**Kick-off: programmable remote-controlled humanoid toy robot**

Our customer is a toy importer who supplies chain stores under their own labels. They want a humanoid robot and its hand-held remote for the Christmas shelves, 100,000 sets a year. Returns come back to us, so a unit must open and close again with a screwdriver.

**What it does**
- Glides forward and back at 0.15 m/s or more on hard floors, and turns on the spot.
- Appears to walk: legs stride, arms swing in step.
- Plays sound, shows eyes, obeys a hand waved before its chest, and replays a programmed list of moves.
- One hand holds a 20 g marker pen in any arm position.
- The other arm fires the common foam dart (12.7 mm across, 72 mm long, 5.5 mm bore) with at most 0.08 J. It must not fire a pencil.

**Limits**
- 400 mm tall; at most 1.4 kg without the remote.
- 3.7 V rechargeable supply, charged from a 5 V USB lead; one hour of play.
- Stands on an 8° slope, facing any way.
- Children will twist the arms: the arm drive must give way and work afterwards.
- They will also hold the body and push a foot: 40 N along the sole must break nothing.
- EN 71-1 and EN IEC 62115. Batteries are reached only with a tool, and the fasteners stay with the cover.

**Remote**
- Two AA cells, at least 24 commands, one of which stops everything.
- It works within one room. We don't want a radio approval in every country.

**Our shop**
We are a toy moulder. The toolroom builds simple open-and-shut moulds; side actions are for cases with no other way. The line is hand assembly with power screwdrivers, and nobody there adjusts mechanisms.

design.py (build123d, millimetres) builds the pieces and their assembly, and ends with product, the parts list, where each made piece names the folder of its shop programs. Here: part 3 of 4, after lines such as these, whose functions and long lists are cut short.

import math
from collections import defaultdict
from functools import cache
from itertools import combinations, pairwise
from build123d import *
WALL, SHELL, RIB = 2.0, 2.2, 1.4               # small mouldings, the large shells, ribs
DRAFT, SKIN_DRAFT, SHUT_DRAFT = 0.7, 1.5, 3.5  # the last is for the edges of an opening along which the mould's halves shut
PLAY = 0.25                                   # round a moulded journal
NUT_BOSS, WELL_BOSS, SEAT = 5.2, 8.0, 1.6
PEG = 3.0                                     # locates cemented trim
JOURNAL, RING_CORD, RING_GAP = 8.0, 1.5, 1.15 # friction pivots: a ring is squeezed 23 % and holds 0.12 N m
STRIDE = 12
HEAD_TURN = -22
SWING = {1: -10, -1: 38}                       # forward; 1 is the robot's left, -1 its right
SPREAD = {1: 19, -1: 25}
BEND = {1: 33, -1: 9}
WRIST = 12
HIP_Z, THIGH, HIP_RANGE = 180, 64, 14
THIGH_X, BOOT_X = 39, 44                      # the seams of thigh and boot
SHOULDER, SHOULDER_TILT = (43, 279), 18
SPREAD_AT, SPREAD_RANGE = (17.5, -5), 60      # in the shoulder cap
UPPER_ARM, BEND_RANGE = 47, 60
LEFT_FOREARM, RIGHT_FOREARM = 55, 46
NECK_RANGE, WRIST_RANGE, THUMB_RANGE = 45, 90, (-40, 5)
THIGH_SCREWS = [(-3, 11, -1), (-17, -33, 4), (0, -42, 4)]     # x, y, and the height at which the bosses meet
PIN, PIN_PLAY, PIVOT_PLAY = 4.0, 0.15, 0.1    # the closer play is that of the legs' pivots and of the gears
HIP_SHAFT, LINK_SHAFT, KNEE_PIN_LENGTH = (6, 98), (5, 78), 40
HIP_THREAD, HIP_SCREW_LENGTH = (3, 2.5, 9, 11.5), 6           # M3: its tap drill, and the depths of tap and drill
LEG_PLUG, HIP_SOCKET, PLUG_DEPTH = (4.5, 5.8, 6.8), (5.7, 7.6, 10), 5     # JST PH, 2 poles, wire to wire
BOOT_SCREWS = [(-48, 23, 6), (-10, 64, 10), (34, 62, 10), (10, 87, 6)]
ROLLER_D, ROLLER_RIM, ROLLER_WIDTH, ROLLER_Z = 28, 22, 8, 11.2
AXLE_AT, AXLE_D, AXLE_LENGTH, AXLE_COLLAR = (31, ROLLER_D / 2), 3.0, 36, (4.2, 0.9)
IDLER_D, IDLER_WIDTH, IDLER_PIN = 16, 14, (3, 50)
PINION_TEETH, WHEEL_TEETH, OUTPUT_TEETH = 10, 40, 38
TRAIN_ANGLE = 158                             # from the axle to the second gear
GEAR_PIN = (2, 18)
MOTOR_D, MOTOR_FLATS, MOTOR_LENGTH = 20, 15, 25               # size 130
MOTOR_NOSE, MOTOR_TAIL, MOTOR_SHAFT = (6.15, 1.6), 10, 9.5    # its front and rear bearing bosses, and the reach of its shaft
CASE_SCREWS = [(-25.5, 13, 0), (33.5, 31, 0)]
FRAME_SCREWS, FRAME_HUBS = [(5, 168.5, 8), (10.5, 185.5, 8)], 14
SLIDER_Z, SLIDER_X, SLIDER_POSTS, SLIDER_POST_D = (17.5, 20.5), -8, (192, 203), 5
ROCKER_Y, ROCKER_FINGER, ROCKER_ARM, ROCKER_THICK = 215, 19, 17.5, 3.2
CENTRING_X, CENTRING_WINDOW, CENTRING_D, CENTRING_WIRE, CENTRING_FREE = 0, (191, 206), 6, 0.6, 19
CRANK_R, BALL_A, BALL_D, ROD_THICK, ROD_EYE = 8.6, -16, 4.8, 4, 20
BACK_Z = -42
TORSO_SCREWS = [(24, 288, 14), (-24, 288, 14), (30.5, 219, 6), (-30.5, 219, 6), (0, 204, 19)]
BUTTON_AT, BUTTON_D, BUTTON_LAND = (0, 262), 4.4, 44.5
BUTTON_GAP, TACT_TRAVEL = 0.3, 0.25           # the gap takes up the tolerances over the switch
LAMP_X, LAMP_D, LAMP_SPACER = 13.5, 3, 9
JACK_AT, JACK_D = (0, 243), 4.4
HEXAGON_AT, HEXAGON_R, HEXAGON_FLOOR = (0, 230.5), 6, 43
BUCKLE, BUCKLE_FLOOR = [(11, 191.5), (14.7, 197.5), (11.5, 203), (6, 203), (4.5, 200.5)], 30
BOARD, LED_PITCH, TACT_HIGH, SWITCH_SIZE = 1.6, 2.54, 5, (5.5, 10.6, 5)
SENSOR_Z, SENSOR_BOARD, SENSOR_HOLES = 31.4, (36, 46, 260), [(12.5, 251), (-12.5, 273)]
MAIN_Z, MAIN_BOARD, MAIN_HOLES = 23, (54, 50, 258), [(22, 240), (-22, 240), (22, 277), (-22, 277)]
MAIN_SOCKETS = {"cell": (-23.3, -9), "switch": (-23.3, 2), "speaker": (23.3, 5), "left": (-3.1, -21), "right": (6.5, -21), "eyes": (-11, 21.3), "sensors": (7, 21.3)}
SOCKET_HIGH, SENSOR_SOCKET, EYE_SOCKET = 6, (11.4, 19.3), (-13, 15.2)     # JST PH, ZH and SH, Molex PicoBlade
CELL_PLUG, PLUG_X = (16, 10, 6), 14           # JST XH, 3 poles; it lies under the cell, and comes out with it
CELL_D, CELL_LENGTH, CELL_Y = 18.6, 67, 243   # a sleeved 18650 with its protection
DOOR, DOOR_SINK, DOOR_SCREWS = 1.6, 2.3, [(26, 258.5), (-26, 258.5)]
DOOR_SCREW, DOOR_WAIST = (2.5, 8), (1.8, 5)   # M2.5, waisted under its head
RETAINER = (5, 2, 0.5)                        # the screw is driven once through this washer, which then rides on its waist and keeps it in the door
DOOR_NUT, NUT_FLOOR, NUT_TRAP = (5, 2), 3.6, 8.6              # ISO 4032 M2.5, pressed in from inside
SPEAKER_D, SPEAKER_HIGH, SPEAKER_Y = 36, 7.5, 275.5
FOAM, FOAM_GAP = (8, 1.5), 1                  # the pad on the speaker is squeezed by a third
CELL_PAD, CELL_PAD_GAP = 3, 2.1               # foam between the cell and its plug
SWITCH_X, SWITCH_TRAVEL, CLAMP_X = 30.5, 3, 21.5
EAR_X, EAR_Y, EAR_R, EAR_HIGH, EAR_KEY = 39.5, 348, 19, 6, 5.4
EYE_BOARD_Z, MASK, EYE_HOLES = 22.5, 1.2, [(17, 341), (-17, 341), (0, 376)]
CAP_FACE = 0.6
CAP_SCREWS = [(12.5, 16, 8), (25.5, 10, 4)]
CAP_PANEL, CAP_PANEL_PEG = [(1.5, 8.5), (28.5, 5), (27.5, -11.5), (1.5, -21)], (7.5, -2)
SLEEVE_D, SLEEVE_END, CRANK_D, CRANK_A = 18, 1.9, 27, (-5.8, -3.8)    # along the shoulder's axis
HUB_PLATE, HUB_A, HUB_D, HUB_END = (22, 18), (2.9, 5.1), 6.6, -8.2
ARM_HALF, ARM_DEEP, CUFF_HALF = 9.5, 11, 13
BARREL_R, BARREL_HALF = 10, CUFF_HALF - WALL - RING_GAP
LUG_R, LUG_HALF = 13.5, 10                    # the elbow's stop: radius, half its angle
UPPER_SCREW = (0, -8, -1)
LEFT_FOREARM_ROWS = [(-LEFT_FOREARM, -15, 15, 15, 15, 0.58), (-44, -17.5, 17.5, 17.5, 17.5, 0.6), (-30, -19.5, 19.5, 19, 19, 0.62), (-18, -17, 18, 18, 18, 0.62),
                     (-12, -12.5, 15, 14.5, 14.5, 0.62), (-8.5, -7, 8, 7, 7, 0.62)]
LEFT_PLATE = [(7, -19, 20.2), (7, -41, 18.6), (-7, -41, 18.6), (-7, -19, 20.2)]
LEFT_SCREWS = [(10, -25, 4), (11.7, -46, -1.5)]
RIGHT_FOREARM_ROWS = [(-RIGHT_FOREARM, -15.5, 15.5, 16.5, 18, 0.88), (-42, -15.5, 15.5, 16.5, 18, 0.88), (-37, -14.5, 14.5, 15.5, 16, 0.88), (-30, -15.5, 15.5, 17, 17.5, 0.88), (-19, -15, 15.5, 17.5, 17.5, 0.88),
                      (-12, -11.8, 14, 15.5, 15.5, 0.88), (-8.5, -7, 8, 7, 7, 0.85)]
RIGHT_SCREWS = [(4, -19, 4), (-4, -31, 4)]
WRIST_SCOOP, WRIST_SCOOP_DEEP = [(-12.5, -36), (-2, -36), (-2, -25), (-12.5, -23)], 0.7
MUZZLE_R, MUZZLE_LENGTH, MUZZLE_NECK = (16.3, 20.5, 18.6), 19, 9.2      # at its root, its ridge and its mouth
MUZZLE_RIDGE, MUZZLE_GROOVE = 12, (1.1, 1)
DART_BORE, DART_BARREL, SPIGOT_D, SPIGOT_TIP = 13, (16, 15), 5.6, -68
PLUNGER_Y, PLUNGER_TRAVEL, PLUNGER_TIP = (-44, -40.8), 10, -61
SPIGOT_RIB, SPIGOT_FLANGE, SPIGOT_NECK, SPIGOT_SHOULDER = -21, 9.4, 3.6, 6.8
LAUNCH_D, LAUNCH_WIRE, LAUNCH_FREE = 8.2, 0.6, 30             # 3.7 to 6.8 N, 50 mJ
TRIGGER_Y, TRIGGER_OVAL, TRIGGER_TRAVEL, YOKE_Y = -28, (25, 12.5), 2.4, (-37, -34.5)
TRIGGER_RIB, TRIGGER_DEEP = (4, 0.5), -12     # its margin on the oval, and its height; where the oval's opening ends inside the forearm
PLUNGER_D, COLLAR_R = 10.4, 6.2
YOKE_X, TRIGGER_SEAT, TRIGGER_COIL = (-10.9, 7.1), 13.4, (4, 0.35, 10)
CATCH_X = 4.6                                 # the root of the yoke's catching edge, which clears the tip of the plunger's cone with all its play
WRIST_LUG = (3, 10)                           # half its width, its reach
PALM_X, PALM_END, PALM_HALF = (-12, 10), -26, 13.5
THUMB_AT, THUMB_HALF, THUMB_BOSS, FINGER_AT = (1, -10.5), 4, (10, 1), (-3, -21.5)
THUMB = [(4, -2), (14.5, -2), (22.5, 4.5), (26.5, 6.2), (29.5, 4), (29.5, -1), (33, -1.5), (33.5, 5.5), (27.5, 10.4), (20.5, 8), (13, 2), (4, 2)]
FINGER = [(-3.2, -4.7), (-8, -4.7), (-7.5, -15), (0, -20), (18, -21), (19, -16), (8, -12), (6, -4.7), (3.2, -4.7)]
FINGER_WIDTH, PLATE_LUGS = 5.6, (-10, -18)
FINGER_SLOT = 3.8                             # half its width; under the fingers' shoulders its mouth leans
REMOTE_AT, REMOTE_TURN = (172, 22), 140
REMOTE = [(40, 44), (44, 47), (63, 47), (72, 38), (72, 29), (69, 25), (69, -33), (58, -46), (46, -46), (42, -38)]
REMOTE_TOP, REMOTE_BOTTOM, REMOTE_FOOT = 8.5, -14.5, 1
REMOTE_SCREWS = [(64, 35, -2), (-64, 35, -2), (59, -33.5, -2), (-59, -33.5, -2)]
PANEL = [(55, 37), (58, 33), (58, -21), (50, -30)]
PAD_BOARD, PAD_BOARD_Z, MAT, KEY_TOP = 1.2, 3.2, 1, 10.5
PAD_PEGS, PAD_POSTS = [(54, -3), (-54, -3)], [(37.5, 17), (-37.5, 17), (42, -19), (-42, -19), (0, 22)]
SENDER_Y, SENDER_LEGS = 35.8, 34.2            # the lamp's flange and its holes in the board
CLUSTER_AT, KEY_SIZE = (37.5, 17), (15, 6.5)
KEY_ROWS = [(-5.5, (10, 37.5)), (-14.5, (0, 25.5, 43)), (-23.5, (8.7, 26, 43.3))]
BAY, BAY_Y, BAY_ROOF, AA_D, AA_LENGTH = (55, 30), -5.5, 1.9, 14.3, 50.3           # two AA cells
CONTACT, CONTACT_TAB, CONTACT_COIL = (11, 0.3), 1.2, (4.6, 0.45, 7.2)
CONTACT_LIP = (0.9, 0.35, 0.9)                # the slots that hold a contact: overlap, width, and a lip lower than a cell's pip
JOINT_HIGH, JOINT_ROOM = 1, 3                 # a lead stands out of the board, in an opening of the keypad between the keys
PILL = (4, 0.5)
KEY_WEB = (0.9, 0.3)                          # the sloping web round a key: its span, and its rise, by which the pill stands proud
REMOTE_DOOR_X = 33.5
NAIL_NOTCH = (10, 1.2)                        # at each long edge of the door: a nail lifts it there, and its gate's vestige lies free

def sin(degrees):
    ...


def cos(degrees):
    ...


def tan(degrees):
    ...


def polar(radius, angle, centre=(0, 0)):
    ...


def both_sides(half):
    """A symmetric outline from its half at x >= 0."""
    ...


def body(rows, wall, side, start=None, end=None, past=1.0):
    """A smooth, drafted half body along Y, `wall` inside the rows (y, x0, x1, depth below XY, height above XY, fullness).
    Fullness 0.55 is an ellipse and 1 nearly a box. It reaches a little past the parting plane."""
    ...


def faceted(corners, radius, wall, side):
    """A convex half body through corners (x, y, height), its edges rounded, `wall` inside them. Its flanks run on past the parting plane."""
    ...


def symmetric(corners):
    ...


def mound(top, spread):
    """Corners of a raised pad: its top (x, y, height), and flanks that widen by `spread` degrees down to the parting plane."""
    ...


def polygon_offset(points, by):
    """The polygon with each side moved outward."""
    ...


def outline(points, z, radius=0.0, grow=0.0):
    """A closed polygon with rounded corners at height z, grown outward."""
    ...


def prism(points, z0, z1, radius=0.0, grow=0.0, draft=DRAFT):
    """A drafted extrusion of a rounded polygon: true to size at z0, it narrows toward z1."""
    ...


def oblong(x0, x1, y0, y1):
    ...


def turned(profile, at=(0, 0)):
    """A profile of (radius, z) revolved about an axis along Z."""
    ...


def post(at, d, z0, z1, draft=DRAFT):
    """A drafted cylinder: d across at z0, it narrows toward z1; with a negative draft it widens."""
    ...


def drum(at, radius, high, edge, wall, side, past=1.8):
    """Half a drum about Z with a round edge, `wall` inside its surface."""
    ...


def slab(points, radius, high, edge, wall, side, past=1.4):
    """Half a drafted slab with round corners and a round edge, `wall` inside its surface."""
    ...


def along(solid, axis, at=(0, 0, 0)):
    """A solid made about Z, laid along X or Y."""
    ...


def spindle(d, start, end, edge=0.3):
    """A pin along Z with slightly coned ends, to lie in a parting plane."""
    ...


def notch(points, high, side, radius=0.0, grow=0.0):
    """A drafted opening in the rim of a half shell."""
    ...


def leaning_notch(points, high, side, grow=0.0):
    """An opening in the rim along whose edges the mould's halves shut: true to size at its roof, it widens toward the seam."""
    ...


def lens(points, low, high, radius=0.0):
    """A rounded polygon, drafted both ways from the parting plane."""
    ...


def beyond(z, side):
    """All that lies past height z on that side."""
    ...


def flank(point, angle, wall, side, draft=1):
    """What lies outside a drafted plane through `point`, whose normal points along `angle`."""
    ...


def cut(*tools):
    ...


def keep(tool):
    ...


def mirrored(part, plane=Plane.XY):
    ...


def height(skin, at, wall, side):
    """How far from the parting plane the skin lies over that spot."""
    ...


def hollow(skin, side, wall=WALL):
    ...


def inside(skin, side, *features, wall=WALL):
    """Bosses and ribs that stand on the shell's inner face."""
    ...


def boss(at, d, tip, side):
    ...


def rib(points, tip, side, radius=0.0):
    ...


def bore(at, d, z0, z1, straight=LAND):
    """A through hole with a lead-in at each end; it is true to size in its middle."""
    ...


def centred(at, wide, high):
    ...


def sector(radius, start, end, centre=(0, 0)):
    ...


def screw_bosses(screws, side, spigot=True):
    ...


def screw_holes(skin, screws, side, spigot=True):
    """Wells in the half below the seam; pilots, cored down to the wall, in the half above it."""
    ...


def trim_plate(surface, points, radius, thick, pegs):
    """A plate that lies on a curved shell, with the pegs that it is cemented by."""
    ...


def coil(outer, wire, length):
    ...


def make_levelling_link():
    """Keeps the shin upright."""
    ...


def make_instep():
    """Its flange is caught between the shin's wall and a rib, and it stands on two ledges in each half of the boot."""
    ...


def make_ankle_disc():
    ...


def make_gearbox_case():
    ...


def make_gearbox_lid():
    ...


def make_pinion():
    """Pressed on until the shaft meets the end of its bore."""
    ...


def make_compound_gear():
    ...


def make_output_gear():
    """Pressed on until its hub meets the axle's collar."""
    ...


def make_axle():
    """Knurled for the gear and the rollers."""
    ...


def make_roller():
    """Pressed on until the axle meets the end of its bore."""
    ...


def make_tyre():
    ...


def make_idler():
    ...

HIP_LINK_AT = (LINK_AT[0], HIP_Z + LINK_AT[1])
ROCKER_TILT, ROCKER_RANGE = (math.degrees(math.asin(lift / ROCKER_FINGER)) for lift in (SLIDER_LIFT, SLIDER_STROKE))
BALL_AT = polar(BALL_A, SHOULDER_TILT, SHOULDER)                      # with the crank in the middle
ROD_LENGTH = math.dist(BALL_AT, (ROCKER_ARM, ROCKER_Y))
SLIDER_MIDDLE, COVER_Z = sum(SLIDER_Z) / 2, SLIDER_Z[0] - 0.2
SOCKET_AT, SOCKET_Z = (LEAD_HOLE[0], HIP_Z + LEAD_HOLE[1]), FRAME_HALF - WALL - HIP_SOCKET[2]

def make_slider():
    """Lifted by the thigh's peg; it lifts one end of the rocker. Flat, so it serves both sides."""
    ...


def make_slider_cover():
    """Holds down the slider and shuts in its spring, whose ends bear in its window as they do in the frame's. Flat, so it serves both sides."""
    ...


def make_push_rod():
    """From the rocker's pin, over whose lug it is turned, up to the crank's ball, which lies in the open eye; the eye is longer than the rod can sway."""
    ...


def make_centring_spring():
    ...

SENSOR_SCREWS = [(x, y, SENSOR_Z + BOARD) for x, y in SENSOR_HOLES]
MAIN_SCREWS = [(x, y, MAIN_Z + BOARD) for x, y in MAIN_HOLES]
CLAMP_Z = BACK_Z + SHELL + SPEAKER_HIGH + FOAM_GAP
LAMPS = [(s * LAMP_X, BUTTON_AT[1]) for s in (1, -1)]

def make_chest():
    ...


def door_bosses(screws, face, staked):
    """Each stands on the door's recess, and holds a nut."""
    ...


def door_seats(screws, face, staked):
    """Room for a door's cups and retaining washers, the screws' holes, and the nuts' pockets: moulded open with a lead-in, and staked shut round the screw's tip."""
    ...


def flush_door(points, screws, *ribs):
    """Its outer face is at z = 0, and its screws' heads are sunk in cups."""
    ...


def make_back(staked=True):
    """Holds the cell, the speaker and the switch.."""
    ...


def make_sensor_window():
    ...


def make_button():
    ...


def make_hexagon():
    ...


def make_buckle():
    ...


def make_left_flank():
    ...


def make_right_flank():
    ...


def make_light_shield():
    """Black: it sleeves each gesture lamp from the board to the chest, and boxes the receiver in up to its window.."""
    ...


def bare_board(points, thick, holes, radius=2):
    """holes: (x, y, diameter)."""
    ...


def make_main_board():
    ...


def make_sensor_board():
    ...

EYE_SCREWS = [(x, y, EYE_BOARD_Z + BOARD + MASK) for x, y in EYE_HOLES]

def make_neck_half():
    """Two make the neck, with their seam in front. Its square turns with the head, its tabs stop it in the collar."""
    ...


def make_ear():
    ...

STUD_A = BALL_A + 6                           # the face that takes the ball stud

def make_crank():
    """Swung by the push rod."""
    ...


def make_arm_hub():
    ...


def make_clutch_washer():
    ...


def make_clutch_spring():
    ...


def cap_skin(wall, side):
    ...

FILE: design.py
@cache
def cap_half(side):
    (x, y), (high, wide), half = SPREAD_AT, HUB_PLATE, ARM_HALF + 0.15
    top, face = polar(half, SPREAD_RANGE, SPREAD_AT), ARM_DEEP + RING_GAP
    with BuildPart() as cap:
        hollow(cap_skin, side)
        inside(cap_skin, side, *screw_bosses(CAP_SCREWS, side), boss(SPREAD_AT, 12, face * side, side),
               *(rib(oblong(1, HUB_A[1] + RIB, s * (high / 2 - 2), s * (high / 2 + RIB)), 0, side) for s in (1, -1)))
        cut(*screw_holes(cap_skin, CAP_SCREWS, side), post(SPREAD_AT, JOURNAL + PLAY, (face - 0.1) * side, (height(cap_skin, SPREAD_AT, WALL, side) - 1.2) * side),
            notch(oblong(CAP_FACE + WALL + 0.1, HUB_A[1] + 0.15, -high / 2 - 0.15, high / 2 + 0.15), wide / 2 + 0.05, side),
            notch([(x - half, y), (x - half, -40), (50, -40), polar(30, SPREAD_RANGE - 90, top), top], ARM_DEEP + 0.4, side),
            along(post((0, 0), SLEEVE_D + 0.5, -1, CAP_FACE + WALL + 0.6, 0), "X"))
        if side > 0:
            cut(post(CAP_PANEL_PEG, PEG + 0.1, 18, 30, 0))
    return cap.part


def make_left_cap_front():
    return cap_half(1)


def make_left_cap_back():
    return cap_half(-1)


def make_right_cap_front():
    return mirrored(cap_half(1), Plane.YZ)


def make_right_cap_back():
    return mirrored(cap_half(-1), Plane.YZ)


@cache
def make_left_cap_panel():
    return trim_plate(cap_skin, CAP_PANEL, 2.5, 1.2, [CAP_PANEL_PEG])


def make_right_cap_panel():
    return mirrored(make_left_cap_panel(), Plane.YZ)


# ---------------------------------------------------------------- arms (X backward, Y toward the shoulder, Z to the robot's left)
ELBOW = (0, -UPPER_ARM)
ELBOW_SCREW = (*ELBOW, 0)
LUG_ANGLE = 90 + BEND_RANGE / 2
PLUNGER_SEAT = SPIGOT_RIB - RIB               # the launch spring stands on the spigot's flange


@cache
def upper_arm_skin(wall, side):
    deep, cuff, top, end = ARM_DEEP, CUFF_HALF + 0.3, -25, ELBOW[1] + 6
    with BuildPart() as skin:
        add(faceted(symmetric([(deep, ARM_HALF, 0), (deep, -32, 0), (deep - 0.05, ARM_HALF - 0.1, 4), (deep - 0.13, 4, ARM_HALF), (deep - 0.13, -31.8, ARM_HALF)]), 2.5, wall, side))
        add(faceted(symmetric([(cuff, top, 0), (cuff, end, 0), (cuff - 0.2, top - 0.3, 10), (cuff - 0.2, end + 0.2, 10), (10, top - 0.4, CUFF_HALF), (10, end + 0.26, CUFF_HALF)]), 0, wall, side))
        add(slab(oblong(-7.7, 7.7, ELBOW[1] - 7.7, end + 8), 7, CUFF_HALF, 0, wall, side))
    return skin.part


def upper_arm_half(side):
    y, gap = ELBOW[1], CUFF_HALF - WALL - 0.02
    with BuildPart() as half:
        hollow(upper_arm_skin, side)
        inside(upper_arm_skin, side, *screw_bosses([UPPER_SCREW], side), *(rib(oblong(s * 6, s * 14, y + 7, y + 11), 0, side) for s in (1, -1)))
        cut(post(ELBOW, 2 * BARREL_R + 0.9, -side, gap * side), notch(sector(LUG_R + 0.7, 180 - LUG_ANGLE - LUG_HALF, LUG_ANGLE + LUG_HALF, ELBOW), gap - 0.5, side, grow=0.06),
            notch(oblong(-8.5, 8.5, y - 9, y), gap - 0.01, side))
        add([post(ELBOW, JOURNAL - 0.2, 0, (gap + 0.5) * side, -DRAFT),
             *(along(spindle(JOURNAL - 0.1, *sorted((s * (ARM_DEEP - 1.7), s * (ARM_DEEP + 5.5))), 0.9), "X") & beyond(0, side) for s in (1, -1))])
        cut(*screw_holes(upper_arm_skin, [UPPER_SCREW], side), *screw_holes(upper_arm_skin, [ELBOW_SCREW], side, spigot=False))
    return half.part


def make_upper_arm_nut_half():
    return upper_arm_half(1)


def make_upper_arm_screw_half():
    return upper_arm_half(-1)


def with_barrel(shape, wall, side):
    with BuildPart() as skin:
        add(shape)
        add(drum((0, 0), BARREL_R, BARREL_HALF, 1, wall, side))
        add(slab(oblong(-6, 7.5, -15, -3), 2.5, BARREL_HALF - 0.5, 0, wall, side))
    return skin.part


@cache
def left_forearm_body(wall, side):
    return body(LEFT_FOREARM_ROWS, wall, side)


@cache
def left_forearm_skin(wall, side):
    return with_barrel(left_forearm_body(wall, side).fuse(faceted(mound(LEFT_PLATE, 3), 0, wall, side) & beyond(5 * side, side)), wall, side)

@cache
def right_forearm_skin(wall, side):
    return with_barrel(body(RIGHT_FOREARM_ROWS, wall, side), wall, side)


def forearm_half(skin, screws, side, *features):
    with BuildPart() as half:
        hollow(skin, side)
        inside(skin, side, *screw_bosses(screws, side), boss((0, 0), JOURNAL + 3, 0, side), *features)
        add(prism(sector(LUG_R, LUG_ANGLE - LUG_HALF, LUG_ANGLE + LUG_HALF), 0, 3 * side, draft=0) - post((0, 0), 2 * BARREL_R - 2, -5, 5, 0))
        cut(*screw_holes(skin, screws, side), bore((0, 0), JOURNAL + PLAY, 0, BARREL_HALF * side))
    return half.part


def octagons(rings):
    """A faceted body along Y through (radius, y), with edges in the parting plane."""
    return Solid.make_loft([Wire.make_polygon([(r * cos(a), y, r * sin(a)) for a in range(0, 360, 45)]) for r, y in rings], ruled=True)


def trigger_oval(grow):
    long, wide = TRIGGER_OVAL
    with BuildPart() as oval:
        with BuildSketch(Plane.YZ.offset(-30)):
            with Locations((TRIGGER_Y, 0)):
                SlotOverall(long + 2 * grow, wide + 2 * grow)
        extrude(amount=19)
    return oval.part


def launcher_half(side):
    """The left forearm: it guides the plunger and the trigger, and holds the muzzle and the spigot."""
    (low, high), front, end = YOKE_Y, PLUNGER_Y[0], -LEFT_FOREARM
    middle = (low + high) / 2
    with BuildPart() as half:
        add(forearm_half(left_forearm_skin, LEFT_SCREWS, side, rib(oblong(-7.5, 10.2 if side > 0 else 9, front - RIB, front - 0.08), 0, side), rib(oblong(-5.5, 5, SPIGOT_RIB + 0.1, SPIGOT_RIB + RIB), 0, side),
                         rib(oblong(YOKE_X[0] - 0.1 - RIB, YOKE_X[0] - 0.1, low - 2, high + 2), 0, side), rib(oblong(TRIGGER_SEAT + 0.03, TRIGGER_SEAT + RIB, low - 2, high + 2), 0, side)))
        cut(along(post((0, 0), PLUNGER_D + 0.3, front - 3, front + 1, 0), "Y"), notch(centred((0, SPIGOT_RIB + 1), SPIGOT_NECK + 0.15, 4), SPIGOT_NECK / 2 + 0.05, side),
            octagons([(MUZZLE_NECK + 0.15, end - 1), (MUZZLE_NECK + 0.15, end + 3)]), trigger_oval(0.25) - flank((TRIGGER_DEEP, TRIGGER_Y), 0, 0, side),
            notch(oblong(YOKE_X[0] - 2, YOKE_X[0] + 1, low - 0.15, high + 0.15), 2.7, side), along(post((0, 0), 2.5, TRIGGER_SEAT - 1, TRIGGER_SEAT + 2, 0), "X", (0, middle, 0)))
    return half.part


def make_left_forearm_outer():
    return launcher_half(1)


def make_left_forearm_inner():
    return launcher_half(-1)


def muzzle_bore(grow=0.0):
    """The funnel, and the barrel that stands in it."""
    end, (root, _, lip), (outside, long), r = -LEFT_FOREARM, MUZZLE_R, DART_BARREL, DART_BORE / 2 + grow
    mouth, tip = end - MUZZLE_LENGTH, end - long
    with BuildPart() as room:
        add(octagons([(lip - 1.6 + grow, mouth - 0.01), (root - 1.4 + grow, end - 4.5), (root - 3.5 + grow, end - 2.4)]))
        cut(along(post((0, 0), outside, tip, end, -1), "Y"))
        add(along(turned([(0, tip - 0.1), (r + 0.7, tip - 0.1), (r + 0.15, tip + 0.6), (r - 0.05, end + 4.21), (0, end + 4.21)]), "Y"))
    return room.part


def make_muzzle():
    end, (root, wide, lip), (groove, deep) = -LEFT_FOREARM, MUZZLE_R, MUZZLE_GROOVE
    mouth, ridge = end - MUZZLE_LENGTH, end - MUZZLE_RIDGE
    with BuildPart() as muzzle:
        add(octagons([(lip, mouth), (wide - 0.3, ridge - groove - 0.1), (wide - 0.3 - deep, ridge - groove), (wide - 0.3 - deep, ridge - 0.1), (wide, ridge), (root, end - 0.7),
                      (MUZZLE_NECK, end - 0.1), (MUZZLE_NECK, end + 2.25), (MUZZLE_NECK + 2.4, end + 2.45), (MUZZLE_NECK + 2.4, end + 3.9), (DART_BORE / 2 + 1.2, end + 4.2)]))
        cut(muzzle_bore())
    return muzzle.part


def make_plunger():
    """A foam dart, which is not drawn, cocks it."""
    (low, high), r = PLUNGER_Y, PLUNGER_D / 2
    with BuildPart() as plunger:
        add(turned([(0, PLUNGER_TIP), (r - 0.5, PLUNGER_TIP), (r - 0.2, PLUNGER_TIP + 0.3), (r, low), (COLLAR_R, low), (COLLAR_R, low + 0.7), (LAUNCH_D / 2 + 0.1, high), (0, high)]))
        cut(bore((0, 0), SPIGOT_D + 0.3, PLUNGER_TIP, high))
    return plunger.part


def make_dart_spigot():
    """A fluted rod along Y, whose square neck lies between two flanges in a rib of the forearm. Its shoulder ends the plunger's travel.."""
    r, neck, flange = SPIGOT_D / 2, SPIGOT_NECK / 2, SPIGOT_FLANGE / 2
    stop, rear = PLUNGER_Y[1] + PLUNGER_TRAVEL, SPIGOT_RIB + RIB + 0.2
    profile = [(0, SPIGOT_TIP), (r - 1.2, SPIGOT_TIP + 0.1), (r, SPIGOT_TIP + 2), (r, stop), (SPIGOT_SHOULDER / 2, stop + 0.03), (SPIGOT_SHOULDER / 2, PLUNGER_SEAT), (flange, PLUNGER_SEAT + 0.03),
               (flange, SPIGOT_RIB - 0.1), (neck - 0.3, SPIGOT_RIB - 0.05), (neck - 0.3, rear), (flange, rear + 0.05), (flange, rear + RIB), (0, rear + RIB + 0.1)]
    with BuildPart() as spigot:
        add([along(turned(profile), "Y"), lens(oblong(-neck, neck, SPIGOT_RIB - 0.5, rear + 0.5), -neck, neck)])
        cut(*(prism(oblong(u * 0.8, u * 5, SPIGOT_TIP + 3, PLUNGER_SEAT - 0.5), v * 0.8, v * 5, draft=-DRAFT) for u in (1, -1) for v in (1, -1)))
    return spigot.part


def make_launch_spring():
    return coil(LAUNCH_D, LAUNCH_WIRE, PLUNGER_SEAT - PLUNGER_Y[1])


def yoke_opening(grow=0.0):
    return prism(oblong(YOKE_X[0] + 2.4, CATCH_X, *YOKE_Y), -COLLAR_R - 0.4 - grow, 5, 0, grow, -SHUT_DRAFT)


def make_trigger():
    (low, high), (front, back) = YOKE_Y, YOKE_X
    shoulder = front - 0.1 - RIB - TRIGGER_TRAVEL
    with BuildPart() as trigger:
        for side in (1, -1):
            for margin, proud in ((0, 0), TRIGGER_RIB):
                add(trigger_oval(-margin) & left_forearm_body(-1.4 - proud, side) & prism([(-30, -42), (-15.4, -42), (-17, -30), (-16, -21), (-13, -14), (-30, -14)], 0, 9 * side, draft=3))
        add([lens(oblong(-17.5, shoulder, low, high), -4.5, 4.5), lens(oblong(-16, front + 1, low + 0.05, high - 0.05), -2.5, 2.5), lens(oblong(front, back, low, high), -COLLAR_R - 2.6, 4.5),
             along(spindle(2.3, back - 1, TRIGGER_SEAT + 1), "X", (0, (low + high) / 2, 0))])
        cut(yoke_opening())
    return trigger.part


def make_trigger_spring():
    return coil(*TRIGGER_COIL[:2], TRIGGER_SEAT - YOKE_X[1])


def wrist_half(side):
    """The right forearm: the hand's stem turns in its end wall, between two stops."""
    end = -RIGHT_FOREARM
    stops = [rib(oblong(s * 7.5, s * 9.5, end + 1, end + 5.3), -WRIST_LUG[0], -1) for s in (1, -1) if side < 0]
    with BuildPart() as half:
        add(forearm_half(right_forearm_skin, RIGHT_SCREWS, side, *stops))
        cut(along(post((0, 0), JOURNAL + PLAY, end - 1, end + 3, 0), "Y"))
        if side > 0:
            cut(prism(WRIST_SCOOP, 8, 22, 4.5, draft=-3) - body(RIGHT_FOREARM_ROWS, WRIST_SCOOP_DEEP, side))
    return half.part


def make_right_forearm_inner():
    return wrist_half(1)


def make_right_forearm_outer():
    return wrist_half(-1)


# ---------------------------------------------------------------- right hand (X toward the thumb, Y toward the wrist, Z forward)
THUMB_SCREW = (*THUMB_AT, 1.5)


@cache
def palm_skin(wall, side):
    (back, front), top = PALM_X, -RING_GAP
    rim = [(back, top), (front, top), (front, PALM_END + 5), (front - 5, PALM_END), (back, PALM_END)]
    return faceted([*((x, y, 0) for x, y in rim), *((x, y, PALM_HALF) for x, y in polygon_offset(rim, -PALM_HALF * tan(DRAFT)))], 2.4, wall, side)


def palm_half(side):
    (low, high), x = THUMB_RANGE, FINGER_AT[0]
    shoulder = THUMB_HALF + (RING_GAP if side > 0 else 0)
    gap = [polar(2.05, low - 90, THUMB_AT), polar(14, low, polar(2.05, low - 90, THUMB_AT)), polar(14, high, polar(2.05, high + 90, THUMB_AT)), polar(2.05, high + 90, THUMB_AT)]
    with BuildPart() as half:
        hollow(palm_skin, side)
        inside(palm_skin, side, boss(THUMB_AT, JOURNAL - 0.15, THUMB_SCREW[2], side), boss(THUMB_AT, 11, shoulder * side, side))
        add([along(turned([(0, -2.5), (JOURNAL / 2, -2.5), (JOURNAL / 2, WALL + 0.1), (6.5, WALL + 0.25), (6.5, WALL + 3.1), (0, WALL + 3.5)]), "Y") & beyond(0, side),
             prism(oblong(5, WRIST_LUG[1], WALL + 0.4, WALL + 3), 0, WRIST_LUG[0] * side)])
        if side > 0:
            add(post(THUMB_AT, THUMB_BOSS[0], PALM_HALF - 0.1, PALM_HALF + THUMB_BOSS[1], 20))
            cut(post(THUMB_AT, THUMB_BOSS[0] / 2, PALM_HALF + 0.2, PALM_HALF + THUMB_BOSS[1] + 0.1, -20))
        cut(*screw_holes(palm_skin, [THUMB_SCREW], side, spigot=False), notch(gap, THUMB_HALF + 0.2, side) - post(THUMB_AT, 12, -9, 9, 0),
            *(opening(oblong(x - FINGER_SLOT, x + FINGER_SLOT, PALM_END - 1, PALM_END + deep), 2 * FINGER_WIDTH + 0.1, side) for opening, deep in ((notch, 3), (leaning_notch, 0.4))),
            *(notch(oblong(PALM_X[0] - 1, PALM_X[0] + 3, y - 1.1, y + 1.1), 3.1, side) for y in PLATE_LUGS))
    return half.part


def make_palm_front():
    return palm_half(1)


def make_palm_back():
    return palm_half(-1)


def make_thumb():
    with BuildPart() as thumb:
        add([lens(THUMB, -THUMB_HALF, THUMB_HALF, 1.5), post((0, 0), 12, 0, THUMB_HALF), post((0, 0), 12, 0, -THUMB_HALF)])
        cut(bore((0, 0), JOURNAL + PLAY, -THUMB_HALF, THUMB_HALF))
    return thumb.part


def make_finger():
    """Its T-shaped root is caught in the palm."""
    root = [(3.2, -2.25), (5.5, -2.25), (5.5, 0.5), (-5.5, 0.5), (-5.5, -2.25), (-3.2, -2.25)]
    with BuildPart() as finger:
        add(prism(FINGER + root, 0, FINGER_WIDTH, 1, draft=2))
        cut(prism(FINGER[1:-1], -0.5, FINGER_WIDTH - 1.8, 1, -1.6))
    return finger.part


def make_hand_plate():
    """Two T-shaped lugs are caught between the halves of the palm."""
    x, top, end = PALM_X[0] - 0.05, -4, PALM_END - 9
    face = [(x, top, 0), (x, end, 0), (x - 0.15, top - 0.3, 11), (x - 0.15, end + 0.3, 11), (x - 1.3, top - 0.3, 11), (x - 1.3, end + 0.3, 11),
            (x - 1.5, end, 0), (x - 4, top - 11, 0), (x - 4, end + 2, 0), (x - 3.6, top - 11.4, 8), (x - 3.6, end + 2.4, 8), (x - 1.5, top, 0)]
    with BuildPart() as plate:
        add([faceted(face, 0, 0, side) & beyond(0, side) for side in (1, -1)])
        add([prism([(x + u, y + v) for v, u in both_sides([(1, -1), (1, WALL + 0.2), (2.5, WALL + 0.2), (2.5, WALL + 1.7)])], -3, 3, draft=0) for y in PLATE_LUGS])
    return plate.part

# ---------------------------------------------------------------- remote
BAY_OUTLINE = oblong(-BAY[0] / 2, BAY[0] / 2, BAY_Y - BAY[1] / 2, BAY_Y + BAY[1] / 2)
AA_Z, AA_Y = BAY_ROOF - AA_D / 2 - 0.1, {s: BAY_Y + s * (AA_D / 2 + 0.2) for s in (1, -1)}     # cell s points along s times X
TAB_OFFSET = (CONTACT[0] - CONTACT_TAB) / 2   # toward the middle of the bay, where no key lies
CONTACTS = [(u * (BAY[0] - CONTACT[1]) / 2, AA_Y[s] - s * TAB_OFFSET) for u in (1, -1) for s in (1, -1)]
REMOTE_DOOR = oblong(-REMOTE_DOOR_X - 5.2, REMOTE_DOOR_X + 5.2, BAY_Y - BAY[1] / 2 - 1.5, BAY_Y + BAY[1] / 2 + 1.5)
REMOTE_DOOR_SCREWS = [(s * REMOTE_DOOR_X, BAY_Y) for s in (1, -1)]
BAY_END = BAY[0] / 2 + (BAY_ROOF - AA_Z) * tan(DRAFT)      # the contacts lie on the bay's drafted end walls
CONTACT_FITTED = 2 * (BAY_END - CONTACT[1] - 0.03) - AA_LENGTH
MAT_Z = PAD_BOARD_Z + PAD_BOARD
PILL_Z = MAT_Z + MAT / 2


def key_outlines():
    """Two clusters of five, two keys between them, and three rows."""
    long, wide = KEY_SIZE[0] / 2, KEY_SIZE[1] / 2
    moved = lambda points, x, y: [(x + u, y + v) for u, v in points]
    arrow = lambda half, high: both_sides([(half, high), (half, 0.3 - high), (0, -high - 1.6)])
    wedge = both_sides([(5.2, 7.8), (12.6, 15.4)])
    cluster = [oblong(-5.2, 5.2, -5.2, 5.2), *([(u * cos(a) - v * sin(a), u * sin(a) + v * cos(a)) for u, v in wedge] for a in (0, 90, 180, 270))]
    keys = [moved(key, s * CLUSTER_AT[0], CLUSTER_AT[1]) for s in (1, -1) for key in cluster] + [oblong(-11, 11, 23.5, 31.5), moved(arrow(9.5, 3.5), 0, 17)]
    for y, columns in KEY_ROWS:
        keys += [moved(oblong(-long, long, -wide, wide) if x else arrow(9, wide - 1), x, y + (x == 0)) for x in sorted({*columns, *(-x for x in columns)})]
    return keys


KEY_CENTRES = [tuple(sum(corner[k] for corner in key) / len(key) for k in (0, 1)) for key in key_outlines()]


@cache
def remote_skin(wall, side):
    return slab(both_sides(REMOTE), 3, REMOTE_TOP if side > 0 else -REMOTE_BOTTOM, 2.8, wall, side)


def sender_hole():
    return along(post((0, 0), 5.2, REMOTE[0][1] - 4, REMOTE[0][1] + 1, 0), "Y")


def make_remote_top():
    with BuildPart() as top:
        hollow(remote_skin, 1)
        add([post(s[:2], NUT_BOSS, s[2], REMOTE_TOP - 1, -DRAFT) for s in REMOTE_SCREWS])
        cut(*screw_holes(remote_skin, REMOTE_SCREWS, 1), sender_hole(), prism(both_sides(PANEL), REMOTE_TOP - WALL - 1, REMOTE_TOP + 1, 2, 0.15))
    return top.part


def contact_guides(u):
    """Ribs with lips on one end wall of the bay: both edges of each contact slide into them."""
    (lip, slot, thick), wall, low = CONTACT_LIP, BAY[0] / 2, AA_Z - 1
    near, far = (AA_Y[1] - BAY_Y + k * (CONTACT[0] / 2 + 0.1) for k in (-1, 1))
    face, back, side = wall - slot - thick, wall - slot, BAY[1] / 2 + 0.5
    middle = both_sides([(near, wall + 0.5), (near, back), (near + lip, back), (near + lip, face)])
    outer = [(side, wall + 0.5), (side, face), (far - lip, face), (far - lip, back), (far, back), (far, wall + 0.5)]
    return [prism([(u * x, BAY_Y + s * y) for y, x in shape], BAY_ROOF + 0.1, low, draft=0.5) for shape, s in ((middle, 1), (outer, 1), (outer, -1))]


def make_remote_base(staked=True):
    floor, (lug, rear) = REMOTE_BOTTOM + 1, REMOTE[-2]
    with BuildPart() as base:
        add([remote_skin(0, -1), prism(oblong(-lug - 1, lug + 1, rear + 0.3, rear + 3), 0, -7), *(post(s[:2], 9.5, floor, REMOTE_BOTTOM - REMOTE_FOOT, 3) for s in REMOTE_SCREWS)])
        cut(beyond(0, 1), remote_skin(WALL, -1))
        add([prism(BAY_OUTLINE, PAD_BOARD_Z, floor, 0, 1.3, -DRAFT), *(post(s[:2], WELL_BOSS, s[2] + 1.2, floor, -DRAFT) for s in REMOTE_SCREWS),
             *door_bosses(REMOTE_DOOR_SCREWS, REMOTE_BOTTOM, staked), prism(REMOTE_DOOR, REMOTE_BOTTOM + DOOR + RIB, floor, 1.5, 2.6, -DRAFT),
             *(post(at, 3.4, PAD_BOARD_Z, floor, -DRAFT) for at in PAD_POSTS + PAD_PEGS)])
        add([post(at, 2, PAD_BOARD_Z - 1, MAT_Z + MAT - 0.1) for at in PAD_PEGS])
        cut(prism(BAY_OUTLINE, BAY_ROOF, REMOTE_BOTTOM - 1, draft=-DRAFT), prism(REMOTE_DOOR, REMOTE_BOTTOM + DOOR, REMOTE_BOTTOM - 1, 1.5, 0.2, -DRAFT), sender_hole(),
            *(prism(centred((0, y), NAIL_NOTCH[0], 2 * NAIL_NOTCH[1]), REMOTE_BOTTOM + DOOR, REMOTE_BOTTOM - 1, 1, draft=-DRAFT) for y in {y for _, y in REMOTE_DOOR}),
            *screw_holes(remote_skin, REMOTE_SCREWS, -1), *door_seats(REMOTE_DOOR_SCREWS, REMOTE_BOTTOM, staked))
        add(contact_guides(1) + contact_guides(-1))
        cut(*(prism(centred(at, 1.1, CONTACT_TAB + 0.4), BAY_ROOF, PAD_BOARD_Z + 1, draft=0) for at in CONTACTS))
    return base.part


def make_key_panel():
    under = REMOTE_TOP - WALL
    with BuildPart() as panel:
        add([prism(both_sides(PANEL), under - 0.5, REMOTE_TOP - 0.4, 2), prism(both_sides(PANEL), MAT_Z + MAT, under, 2, 1.6)])
        cut(prism(both_sides(PANEL), MAT_Z, under, 2, -1))
        cut(*(prism(key, MAT_Z, KEY_TOP, 1.5, 0.3) for key in key_outlines()))
    return panel.part


def make_keypad():
    """Each key stands on a thin web, and is pressed 0.5 until its carbon pill, which is moulded in, bridges its pads. The pills' faces lie at z = 0."""
    under, over, top = -MAT / 2, MAT / 2, KEY_TOP - PILL_Z
    span, rise = KEY_WEB
    cones = lambda *levels: [Solid.make_loft([outline(key, z, 1.5, grow) for z, grow in levels], ruled=True) for key in key_outlines()]
    with BuildPart() as keypad:
        add(prism(both_sides(PANEL), under, over, 2, 1.6))
        add([slab(key, 1.5, top - over, 1, 0, 1, past=0.2).translate((0, 0, over)) for key in key_outlines()])
        add(cones((over, span + 0.1), (over + rise + 0.1, -0.2)))
        cut(*cones((under - 0.1, span), (0, span), (rise, 0)), *(post(at, 2.1, under - 1, top, 0) for at in PAD_PEGS))
        cut(*(post(at, PILL[0], -0.1, PILL[1], 0) for at in KEY_CENTRES), *(post(at, JOINT_ROOM, under - 1, top, 0) for at in CONTACTS),
            prism(centred((0, SENDER_LEGS), LED_PITCH + JOINT_ROOM, JOINT_ROOM - 0.4), under - 1, top, 1.2, draft=0))
    return keypad.part


def make_remote_board():
    holes = [*((*at, 2.1) for at in PAD_PEGS), *((*at, 1.5) for at in CONTACTS), *((s * LED_PITCH / 2, SENDER_LEGS, 0.9) for s in (1, -1))]
    return bare_board(polygon_offset(both_sides(PANEL), 1.6), PAD_BOARD, holes)


def make_remote_door():
    return flush_door(REMOTE_DOOR, REMOTE_DOOR_SCREWS)


def contact_outline():
    """Its shoulder stops on the bay's roof. Turned over, it serves the other cell."""
    half, shoulder, top = CONTACT[0] / 2, BAY_ROOF - AA_Z - 0.05, MAT_Z + JOINT_HIGH - AA_Z
    return [(half - 0.5, -half), (half, 0.5 - half), (half, top), (half - CONTACT_TAB, top), (half - CONTACT_TAB, shoulder), (0.5 - half, shoulder), (-half, shoulder - 0.5), (-half, 0.5 - half), (0.5 - half, -half)]


def make_cell_contact():
    """Its tab is soldered into the board.."""
    with BuildPart() as contact:
        with BuildSketch():
            Polygon(*contact_outline(), align=None)
        extrude(amount=CONTACT[1], dir=(0, 0, 1))
    return contact.part


def make_contact_spring():
    return coil(*CONTACT_COIL[:2], CONTACT_FITTED)


# ---------------------------------------------------------------- bought parts

def revolved(*profile):
    with BuildPart() as part:
        with BuildSketch(Plane.XZ):
            Polygon(*profile, align=None)
        revolve()
    return part.part


def make_screw(length, washer=False, machine=None, waist=None):
    """Pan head with a cross recess: 2.6 and thread-forming, or a machine screw of that diameter; waist: across and long."""
    shank = [(machine / 2 - 0.35, -length), (machine / 2, 0.35 - length), (machine / 2, 0)] if machine else [(0.25, -length), (1.3, 2.08 - length), (1.3, 0)]
    if waist:
        shank[-1:] = [(machine / 2, -waist[1]), (waist[0] / 2, -waist[1]), (waist[0] / 2, 0)]
    head = [(4.5, 0), (4.5, 0.7), (2.45, 0.7)] if washer else [(2.45, 0)]
    with BuildPart() as screw:
        add(revolved((0, -length), *shank, *head, (2.45, 1.25), (1.65, 2.16), (0, 2.16)))
        with BuildSketch(Plane.XY.offset(2.16)):
            Rectangle(2.6, 0.6)
            Rectangle(0.6, 2.6)
        extrude(amount=-1.2, mode=Mode.SUBTRACT)
    return screw.part


def make_door_nut():
    (flats, high), r = DOOR_NUT, DOOR_SCREW[0] / 2
    with BuildPart() as nut:
        with BuildSketch():
            RegularPolygon(flats / 2, 6, major_radius=False)
        extrude(amount=high)
        keep(revolved((r, 0), (flats / 2, 0), (flats / 2 + 0.5, 0.3), (flats / 2 + 0.5, high - 0.3), (flats / 2, high), (r, high)))
    return nut.part


def make_retaining_washer():
    outside, inside_d, thick = RETAINER
    return revolved((inside_d / 2, 0), (outside / 2, 0), (outside / 2, thick), (inside_d / 2, thick))


def make_pill():
    d, thick = PILL
    return revolved((0, 0), (d / 2, 0), (d / 2, thick), (0, thick))


def make_pin(d, length):
    """ISO 2338."""
    r, c = d / 2, d / 10
    return revolved((0, 0), (r - c, 0), (r, c), (r, length - c), (r - c, length), (0, length))


def make_o_ring(bore_d):
    with BuildPart() as ring:
        Torus((bore_d + RING_CORD) / 2, RING_CORD / 2)
    return ring.part


def make_ball_stud():
    reach = STUD_A - BALL_A
    with BuildPart() as stud:
        add(revolved((0, -6), (0.9, -6), (1.3, -5.5), (1.3, 0), (2.5, 0), (2.5, 1.2), (1.2, 1.6), (1.2, reach), (0, reach)))
        with Locations((0, 0, reach)):
            Sphere(BALL_D / 2)
    return stud.part


def make_motor():
    (nose, high), end = MOTOR_NOSE, -MOTOR_LENGTH
    with BuildPart() as motor:
        add(revolved((0, end - 2), (MOTOR_TAIL / 2, end - 2), (MOTOR_TAIL / 2, end), (MOTOR_D / 2, end), (MOTOR_D / 2, 0), (nose / 2, 0), (nose / 2, high), (1.02, high), (1.02, -20), (0, -20)))
        Box(MOTOR_FLATS, 30, 80, mode=Mode.INTERSECT)
    return motor.part


def make_motor_shaft():
    return revolved((0, -19.9), (1, -19.9), (1, MOTOR_SHAFT), (0, MOTOR_SHAFT))


def make_cell():
    r = CELL_D / 2
    return revolved((0, 0), (r - 0.6, 0), (r, 0.6), (r, CELL_LENGTH - 0.6), (r - 0.6, CELL_LENGTH), (0, CELL_LENGTH))


def make_aa_cell():
    return revolved((0, 0), (AA_D / 2, 0), (AA_D / 2, AA_LENGTH - 1.2), (2.55, AA_LENGTH - 1.2), (2.55, AA_LENGTH), (0, AA_LENGTH))


def make_speaker():
    r, high = SPEAKER_D / 2, SPEAKER_HIGH - 0.02
    return revolved((0, 1.8), (6, 2.2), (r - 1.5, 0.6), (r - 1.5, 0), (r, 0), (r, 2.4), (9, 4), (9, high), (0, high))


def make_speaker_pad():
    d, thick = FOAM
    return revolved((0, 0), (d / 2, 0), (d / 2, thick), (0, thick))


def make_cell_pad():
    """Keeps the plug off the cell, and the cell from rattling.."""
    with BuildPart() as pad:
        with BuildSketch():
            Rectangle(*CELL_PLUG[:2])
        extrude(amount=CELL_PAD)
    return pad.part


def make_cell_plug():
    """Plug and socket, drawn mated as one piece."""
    with BuildPart() as plug:
        with BuildSketch():
            Rectangle(*CELL_PLUG[:2])
        extrude(amount=CELL_PLUG[2])
    return plug.part


def make_hip_socket():
    with BuildPart() as hip_socket:
        with BuildSketch():
            Rectangle(*HIP_SOCKET[:2])
        extrude(amount=HIP_SOCKET[2])
        with BuildSketch(Plane.XY.offset(HIP_SOCKET[2])):
            Rectangle(LEG_PLUG[0] - 0.03, LEG_PLUG[1] - 0.03)        # it holds its plug by friction
        extrude(amount=-PLUG_DEPTH, mode=Mode.SUBTRACT)
    return hip_socket.part


def make_leg_plug():
    with BuildPart() as plug:
        with BuildSketch():
            Rectangle(*LEG_PLUG[:2])
        extrude(amount=LEG_PLUG[2])
    return plug.part


def make_switch():
    with BuildPart() as switch:
        with BuildSketch():
            Rectangle(*SWITCH_SIZE[:2])
        extrude(amount=SWITCH_SIZE[2])
        with Locations(*((0, s * 3.5, SWITCH_SIZE[2] + 1.5) for s in (1, -1))):
            Box(1.2, 0.5, 3)
        with BuildSketch():
            Rectangle(4.1, 4 + SWITCH_TRAVEL)
        extrude(amount=2, mode=Mode.SUBTRACT)
    return switch.part


def make_switch_knob():
    with BuildPart() as knob:
        with Locations((0, 0, 1)):
            Box(4, 4, 1.9)
        with Locations((0, 0, -2)):
            Box(3, 3, 5)
    return knob.part


def make_tact_switch():
    with BuildPart() as switch:
        with BuildSketch():
            Rectangle(6, 6)
        extrude(amount=3.5)
        cut(post((0, 0), 3.6, 1.5 - TACT_TRAVEL, 4, 0))
    return switch.part


def make_tact_plunger():
    return revolved((0, 1.5), (1.75, 1.5), (1.75, TACT_HIGH), (0, TACT_HIGH))


def make_jack():
    with BuildPart() as jack:
        with BuildSketch():
            Rectangle(7, 7)
        extrude(amount=8.5)
        add(post((0, 0), 5.2, 8, 11.2, 0))
        cut(turned([(0.65, 2.5), (1.85, 2.5), (1.85, 12), (0, 12), (0, 10), (0.65, 10)]))
    return jack.part


def lamp(d, high):
    """A leaded lamp without its legs, the flange on z = 0."""
    with BuildPart() as part:
        add(revolved((0, 0), (d / 2 + 0.4, 0), (d / 2 + 0.4, 1), (d / 2, 1), (d / 2, high), (0, high)))
        fillet(part.faces().sort_by(Axis.Z)[-1].edges(), d / 2 - 0.05)
    return part.part


def make_chest_lamp():
    with BuildPart() as part:
        add([lamp(LAMP_D, 5.2).translate((0, 0, LAMP_SPACER)), post((0, 0), 4.2, 0, LAMP_SPACER, 0)])
        with Locations(*((0, s * LED_PITCH / 2, -1) for s in (1, -1))):
            Box(0.5, 0.5, 3)
    return part.part


def make_sender():
    """In the remote's frame: its legs are bent up into the board."""
    with BuildPart() as part:
        add(along(lamp(5, 8.6), "Y", (0, SENDER_Y, 0)))
        with Locations(*((s * LED_PITCH / 2, 0) for s in (1, -1))):
            with Locations((0, (SENDER_Y + SENDER_LEGS) / 2, 0)):
                Box(0.5, SENDER_Y - SENDER_LEGS + 0.5, 0.5)
            with Locations((0, SENDER_LEGS, (MAT_Z + JOINT_HIGH) / 2)):
                Box(0.5, 0.5, MAT_Z + JOINT_HIGH)
    return part.part


SIDES = LEFT, RIGHT = (1, -1)
TORSO = Location(Plane.XZ)                    # X to the robot's left, Y up, Z forward
SIDEWAYS = Location(Plane.YZ)                 # X backward, Y up, Z to the robot's left
OVER = Rot(0, 180, 0)
HEAD = Rot(0, 0, HEAD_TURN) * TORSO
THIGHS = {s: Pos(s * THIGH_X, 0, HIP_Z) * SIDEWAYS * Rot(0, 0, -s * STRIDE) for s in SIDES}
BOOTS = {s: Pos(s * BOOT_X, -s * THIGH * sin(STRIDE), 0) * SIDEWAYS for s in SIDES}
LINKS = {s: SIDEWAYS * Pos(*HIP_LINK_AT, s * THIGH_X) * Rot(0, 0, -s * STRIDE) * Rot(0, 90 - 90 * s, 0) for s in SIDES}
CENTRINGS = {s: SIDEWAYS * Pos(CENTRING_X, CENTRING_WINDOW[s > 0], s * SLIDER_MIDDLE) * Rot(90 * s, 0, 0) for s in SIDES}       # from the end that bears on the frame
HIP_SOCKETS = {s: SIDEWAYS * Pos(*SOCKET_AT, s * SOCKET_Z) * Rot(0, 90 - 90 * s, 0) for s in SIDES}
ROCKER = Pos(0, 0, ROCKER_Y) * Rot(0, -ROCKER_TILT, 0)
SHOULDERS = {s: TORSO * Pos(s * SHOULDER[0], SHOULDER[1]) * Rot(0, 0, s * SHOULDER_TILT) for s in SIDES}
OUTWARD = {s: Rot(0, 90 * s, 0) * Rot(0, 0, 90 - 90 * s) for s in SIDES}      # lays Z along the shoulder's axis, and X backward
CAPS = {s: SHOULDERS[s] * Rot(-SWING[s], 0, 0) for s in SIDES}
HUBS = {s: CAPS[s] * OUTWARD[s] for s in SIDES}
UPPERS = {s: CAPS[s] * Pos(s * SPREAD_AT[0], SPREAD_AT[1]) * Rot(0, 0, s * SPREAD[s]) * Rot(0, 90, 0) for s in SIDES}
FOREARMS = {s: UPPERS[s] * Pos(*ELBOW) * Rot(0, 0, -BEND[s]) for s in SIDES}
HAND = FOREARMS[RIGHT] * Pos(0, -RIGHT_FOREARM) * Rot(0, WRIST - 90, 0)
EARS = {s: HEAD * Pos(s * EAR_X, EAR_Y) * Rot(0, 90 * s, 0) * Rot(0, 0, 225 - 45 * s) for s in SIDES}
KEYPAD = Pos(*REMOTE_AT, REMOTE_FOOT - REMOTE_BOTTOM) * Rot(0, 0, REMOTE_TURN)


def linkage(s, tilt=ROCKER_TILT):
    """The place of a push rod and the angle of its crank, as the rocker leaves them."""
    pin = Vector(*polar(ROCKER_ARM, s * tilt, (0, ROCKER_Y)))
    reach, way = Vector(*BALL_AT) - pin, Vector(*polar(1, 90 + SHOULDER_TILT))
    lift = math.sqrt(reach.dot(way) ** 2 - reach.dot(reach) + ROD_LENGTH ** 2) - reach.dot(way)
    rod = reach + way * lift
    place = TORSO * Pos(s * pin.X, pin.Y, -CRANK_R) * Rot(0, 90 - 90 * s, 0) * Rot(0, 0, -math.degrees(math.atan2(rod.X, rod.Y)))
    return place, math.degrees(math.asin(lift / CRANK_R))


def meshing(turn, teeth, toward, other):
    """How the next gear, which lies toward that angle, is turned to mesh."""
    return toward + 180 + 180 / other - (turn - toward) * teeth / other


RODS, CRANK_TURN = ({s: linkage(s)[k] for s in SIDES} for k in (0, 1))
CRANKS = {s: SHOULDERS[s] * Rot(CRANK_TURN[s], 0, 0) * OUTWARD[s] for s in SIDES}
FIRST_TURN = meshing(0, PINION_TEETH, 0, WHEEL_TEETH)
SECOND_TURN = meshing(FIRST_TURN, PINION_TEETH, 0, WHEEL_TEETH)
OUTPUT_TURN = meshing(SECOND_TURN, PINION_TEETH, TRAIN_ANGLE - 180, OUTPUT_TEETH)
DOOR_FIXINGS = [*(TORSO * Pos(*at, BACK_Z) for at in DOOR_SCREWS), *(KEYPAD * Pos(*at, REMOTE_BOTTOM) for at in REMOTE_DOOR_SCREWS)]
ROLLERS = [BOOTS[s] * Pos(*AXLE_AT) * turn * Pos(0, 0, ROLLER_Z) for s in SIDES for turn in (Rot(0, 0, 0), OVER)]


def driven(place, screws):
    """Screws that come from -Z of that place."""
    return [place * Pos(x, y, z - SEAT) * OVER for x, y, z in screws]

# Every 2.6 x 8 screw, by the body that it is in and the place that it closes.
SCREWS = {("torso", "torso"): driven(TORSO, TORSO_SCREWS), ("torso", "frame"): driven(SIDEWAYS, FRAME_SCREWS),
          ("torso", "sensor board"): driven(TORSO, SENSOR_SCREWS), ("torso", "main board"): driven(TORSO, MAIN_SCREWS),
          ("torso", "clamp"): [TORSO * Pos(s * CLAMP_X, SPEAKER_Y, CLAMP_Z + SEAT) for s in SIDES],
          ("remote", "shell"): driven(KEYPAD, REMOTE_SCREWS), ("head", "eyes"): driven(HEAD, [(x, y, z - MASK) for x, y, z in EYE_SCREWS]), ("hand", "palm"): driven(HAND, [THUMB_SCREW])}
for s, side in zip(SIDES, ("left", "right")):
    twin = Rot(0, 90 - 90 * s, 0)
    flipped = lambda screws: [(s * x, y, z) for x, y, z in screws]
    SCREWS |= {("torso", f"{side} slider"): driven(SIDEWAYS * twin, flipped([(SLIDER_X, y, COVER_Z) for y in SLIDER_POSTS])),
               (f"{side} thigh", "shell"): driven(THIGHS[s] * twin, flipped(THIGH_SCREWS)), (f"{side} boot", "shell"): driven(BOOTS[s] * twin, flipped(BOOT_SCREWS)),
               (f"{side} boot", "gearbox"): driven(BOOTS[s], CASE_SCREWS), (f"{side} cap", "shell"): driven(CAPS[s], flipped(CAP_SCREWS)),
               (f"{side} upper arm", "shell"): driven(UPPERS[s], [UPPER_SCREW, ELBOW_SCREW]), (f"{side} forearm", "shell"): driven(FOREARMS[s], LEFT_SCREWS if s > 0 else RIGHT_SCREWS)}


# ---------------------------------------------------------------- helpers for the product's description

def spot(place, x=0, y=0, z=0):
    return [round(v, 4) for v in (place * Pos(x, y, z)).position]


def way(place, x=0, y=0, z=0):
    return [round(v, 6) for v in (place * Pos(x, y, z)).position - place.position]


def copies(name, *numbers):
    return [f"{name}-{n}" for n in numbers]


def screws(*key):
    first = 1 + sum(len(SCREWS[k]) for k in list(SCREWS)[:list(SCREWS).index(key)])
    return copies("Screw", *range(first, first + len(SCREWS[key])))


def screws_in(body_name):
    return [name for key in SCREWS if key[0] == body_name for name in screws(*key)]


def put(names, toward=None, travel=40):
    step = {"put": [names] if isinstance(names, str) else names}
    return step | {"from": toward, "travel": travel} if toward else step


def group(name, *steps):
    return {"group": name, "steps": list(steps)}


def hinge(name, on, moves, place, at=(), axis=(0, 0, 1), **more):
    return {"name": name, "type": "hinge", "on": on, "moves": moves, "at": spot(place, *at), "axis": way(place, *axis)} | more


def slide(*args, **more):
    return hinge(*args, **more) | {"type": "slide"}


def stops(joint, ends, *pairs):
    return [{"joint": joint, "at": end, "between": list(pair)} for end, pair in zip(ends, (pairs[0], pairs[-1]))]


def spring(name, place, length, first, second):
    return {"copy": name, "from": [first, spot(place)], "to": [second, spot(place, z=length)]}


def bayonet(s):
    """How far a push rod is turned outward until its keyway lies over the rocker's lug."""
    return round(Vector(way(RODS[s], x=-1)).get_angle(Vector(way(ROCKER, z=1))), 2)


def lead(d, colours, *runs, flat=(1, 0, 0)):
    """Cores side by side, which lie along `flat` where they start. runs: (body, place, points)."""
    points = [(name, Vector(spot(place, *p))) for name, place, *spots in runs for p in spots]
    cores, aside = [{"d": d, "finish": f"{colour} plastic", "through": []} for colour in colours], Vector(flat)
    for k, (name, p) in enumerate(points):
        heading = (points[min(k + 1, len(points) - 1)][1] - points[max(k - 1, 0)][1]).normalized()
        aside = (aside - heading * aside.dot(heading)).normalized()
        for n, core in enumerate(cores):
            core["through"].append([name, list(p + aside * d * (n - (len(cores) - 1) / 2)), list(heading)])
    return cores


def socket_at(name):
    """Where a lead leaves its plug on the main board, whose parts face backward."""
    x, y = MAIN_SOCKETS[name]
    return (-x, MAIN_BOARD[2] + y, MAIN_Z - SOCKET_HIGH)


def made(material, finish, *names):
    return {name: {"folder": name.lower().replace(" ", "_"), "material": material, "finish": finish} for name in names}


def bought(what, finish, grams, **more):
    return {"bought": what, "finish": finish, "grams": grams} | more


def self_cutting(length):
    return [{"male": True, "d": 2.6, "pitch": -1.0, "from": [0, 0, 0], "to": [0, 0, -length]}]


if __name__ == "__main__":
    screw, long_screw, washer_screw, o_ring = make_screw(8), make_screw(10), make_screw(6, True), make_o_ring(JOURNAL)
    link, hip_screw, knee_pin, gear_pin, idler_pin = make_levelling_link(), make_screw(HIP_SCREW_LENGTH, True, HIP_THREAD[0]), make_pin(PIN, KNEE_PIN_LENGTH), make_pin(*GEAR_PIN), make_pin(*IDLER_PIN)
    instep, ankle_disc, case, lid, motor, motor_shaft = make_instep(), make_ankle_disc(), make_gearbox_case(), make_gearbox_lid(), make_motor(), make_motor_shaft()
    pinion, compound_gear, output_gear, axle, roller, tyre, idler = make_pinion(), make_compound_gear(), make_output_gear(), make_axle(), make_roller(), make_tyre(), make_idler()
    slider, push_rod, crank, ball_stud, hub, clutch_washer, clutch_spring = make_slider(), make_push_rod(), make_crank(), make_ball_stud(), make_arm_hub(), make_clutch_washer(), make_clutch_spring()
    nut_half, screw_half, finger, neck_half, ear, chest_lamp = make_upper_arm_nut_half(), make_upper_arm_screw_half(), make_finger(), make_neck_half(), make_ear(), make_chest_lamp()
    centring_spring, slider_cover, hip_socket, leg_plug = make_centring_spring(), make_slider_cover(), make_hip_socket(), make_leg_plug()
    aa_cell, contact, contact_spring, pill = make_aa_cell(), make_cell_contact(), make_contact_spring(), make_pill()
    door_screw, door_nut, retainer = make_screw(DOOR_SCREW[1], False, DOOR_SCREW[0], DOOR_WAIST), make_door_nut(), make_retaining_washer()
    on_sensor_board, switch_place = TORSO * Pos(0, 0, SENSOR_Z + BOARD), TORSO * Pos(SWITCH_X, SPEAKER_Y, BACK_Z + SHELL + 0.02)
    in_bay = {s: KEYPAD * Pos(0, AA_Y[s], AA_Z) * Rot(0, 90 * s, 0) * Pos(0, 0, (CONTACT_FITTED - AA_LENGTH) / 2) for s in SIDES}
    along_forearm = FOREARMS[LEFT] * Rot(-90, 0, 0)

    assembly = Compound(children=[
        TORSO * make_chest(),  # Chest-1
        TORSO * make_back(),  # Back-1
        TORSO * make_sensor_window(),  # Sensor window-1
        TORSO * Pos(*BUTTON_AT, BUTTON_LAND) * make_button(),  # Button-1
        TORSO * Pos(*HEXAGON_AT, HEXAGON_FLOOR) * make_hexagon(),  # Hexagon-1
        TORSO * Pos(0, 0, BUCKLE_FLOOR) * make_buckle(),  # Buckle-1
        TORSO * make_left_flank(),  # Left flank-1
        TORSO * make_right_flank(),  # Right flank-1
        TORSO * Pos(0, SENSOR_BOARD[2], SENSOR_Z) * make_sensor_board(),  # Sensor board-1
        on_sensor_board * Pos(*BUTTON_AT) * make_tact_switch(),  # Tact switch-1
        on_sensor_board * Pos(*BUTTON_AT) * make_tact_plunger(),  # Tact plunger-1
        on_sensor_board * Pos(*JACK_AT) * make_jack(),  # Charging jack-1
        *[on_sensor_board * Pos(*at) * chest_lamp for at in LAMPS],  # Gesture lamp
        TORSO * make_light_shield(),  # Light shield-1
        TORSO * Pos(0, MAIN_BOARD[2], MAIN_Z + BOARD) * OVER * make_main_board(),  # Main board-1
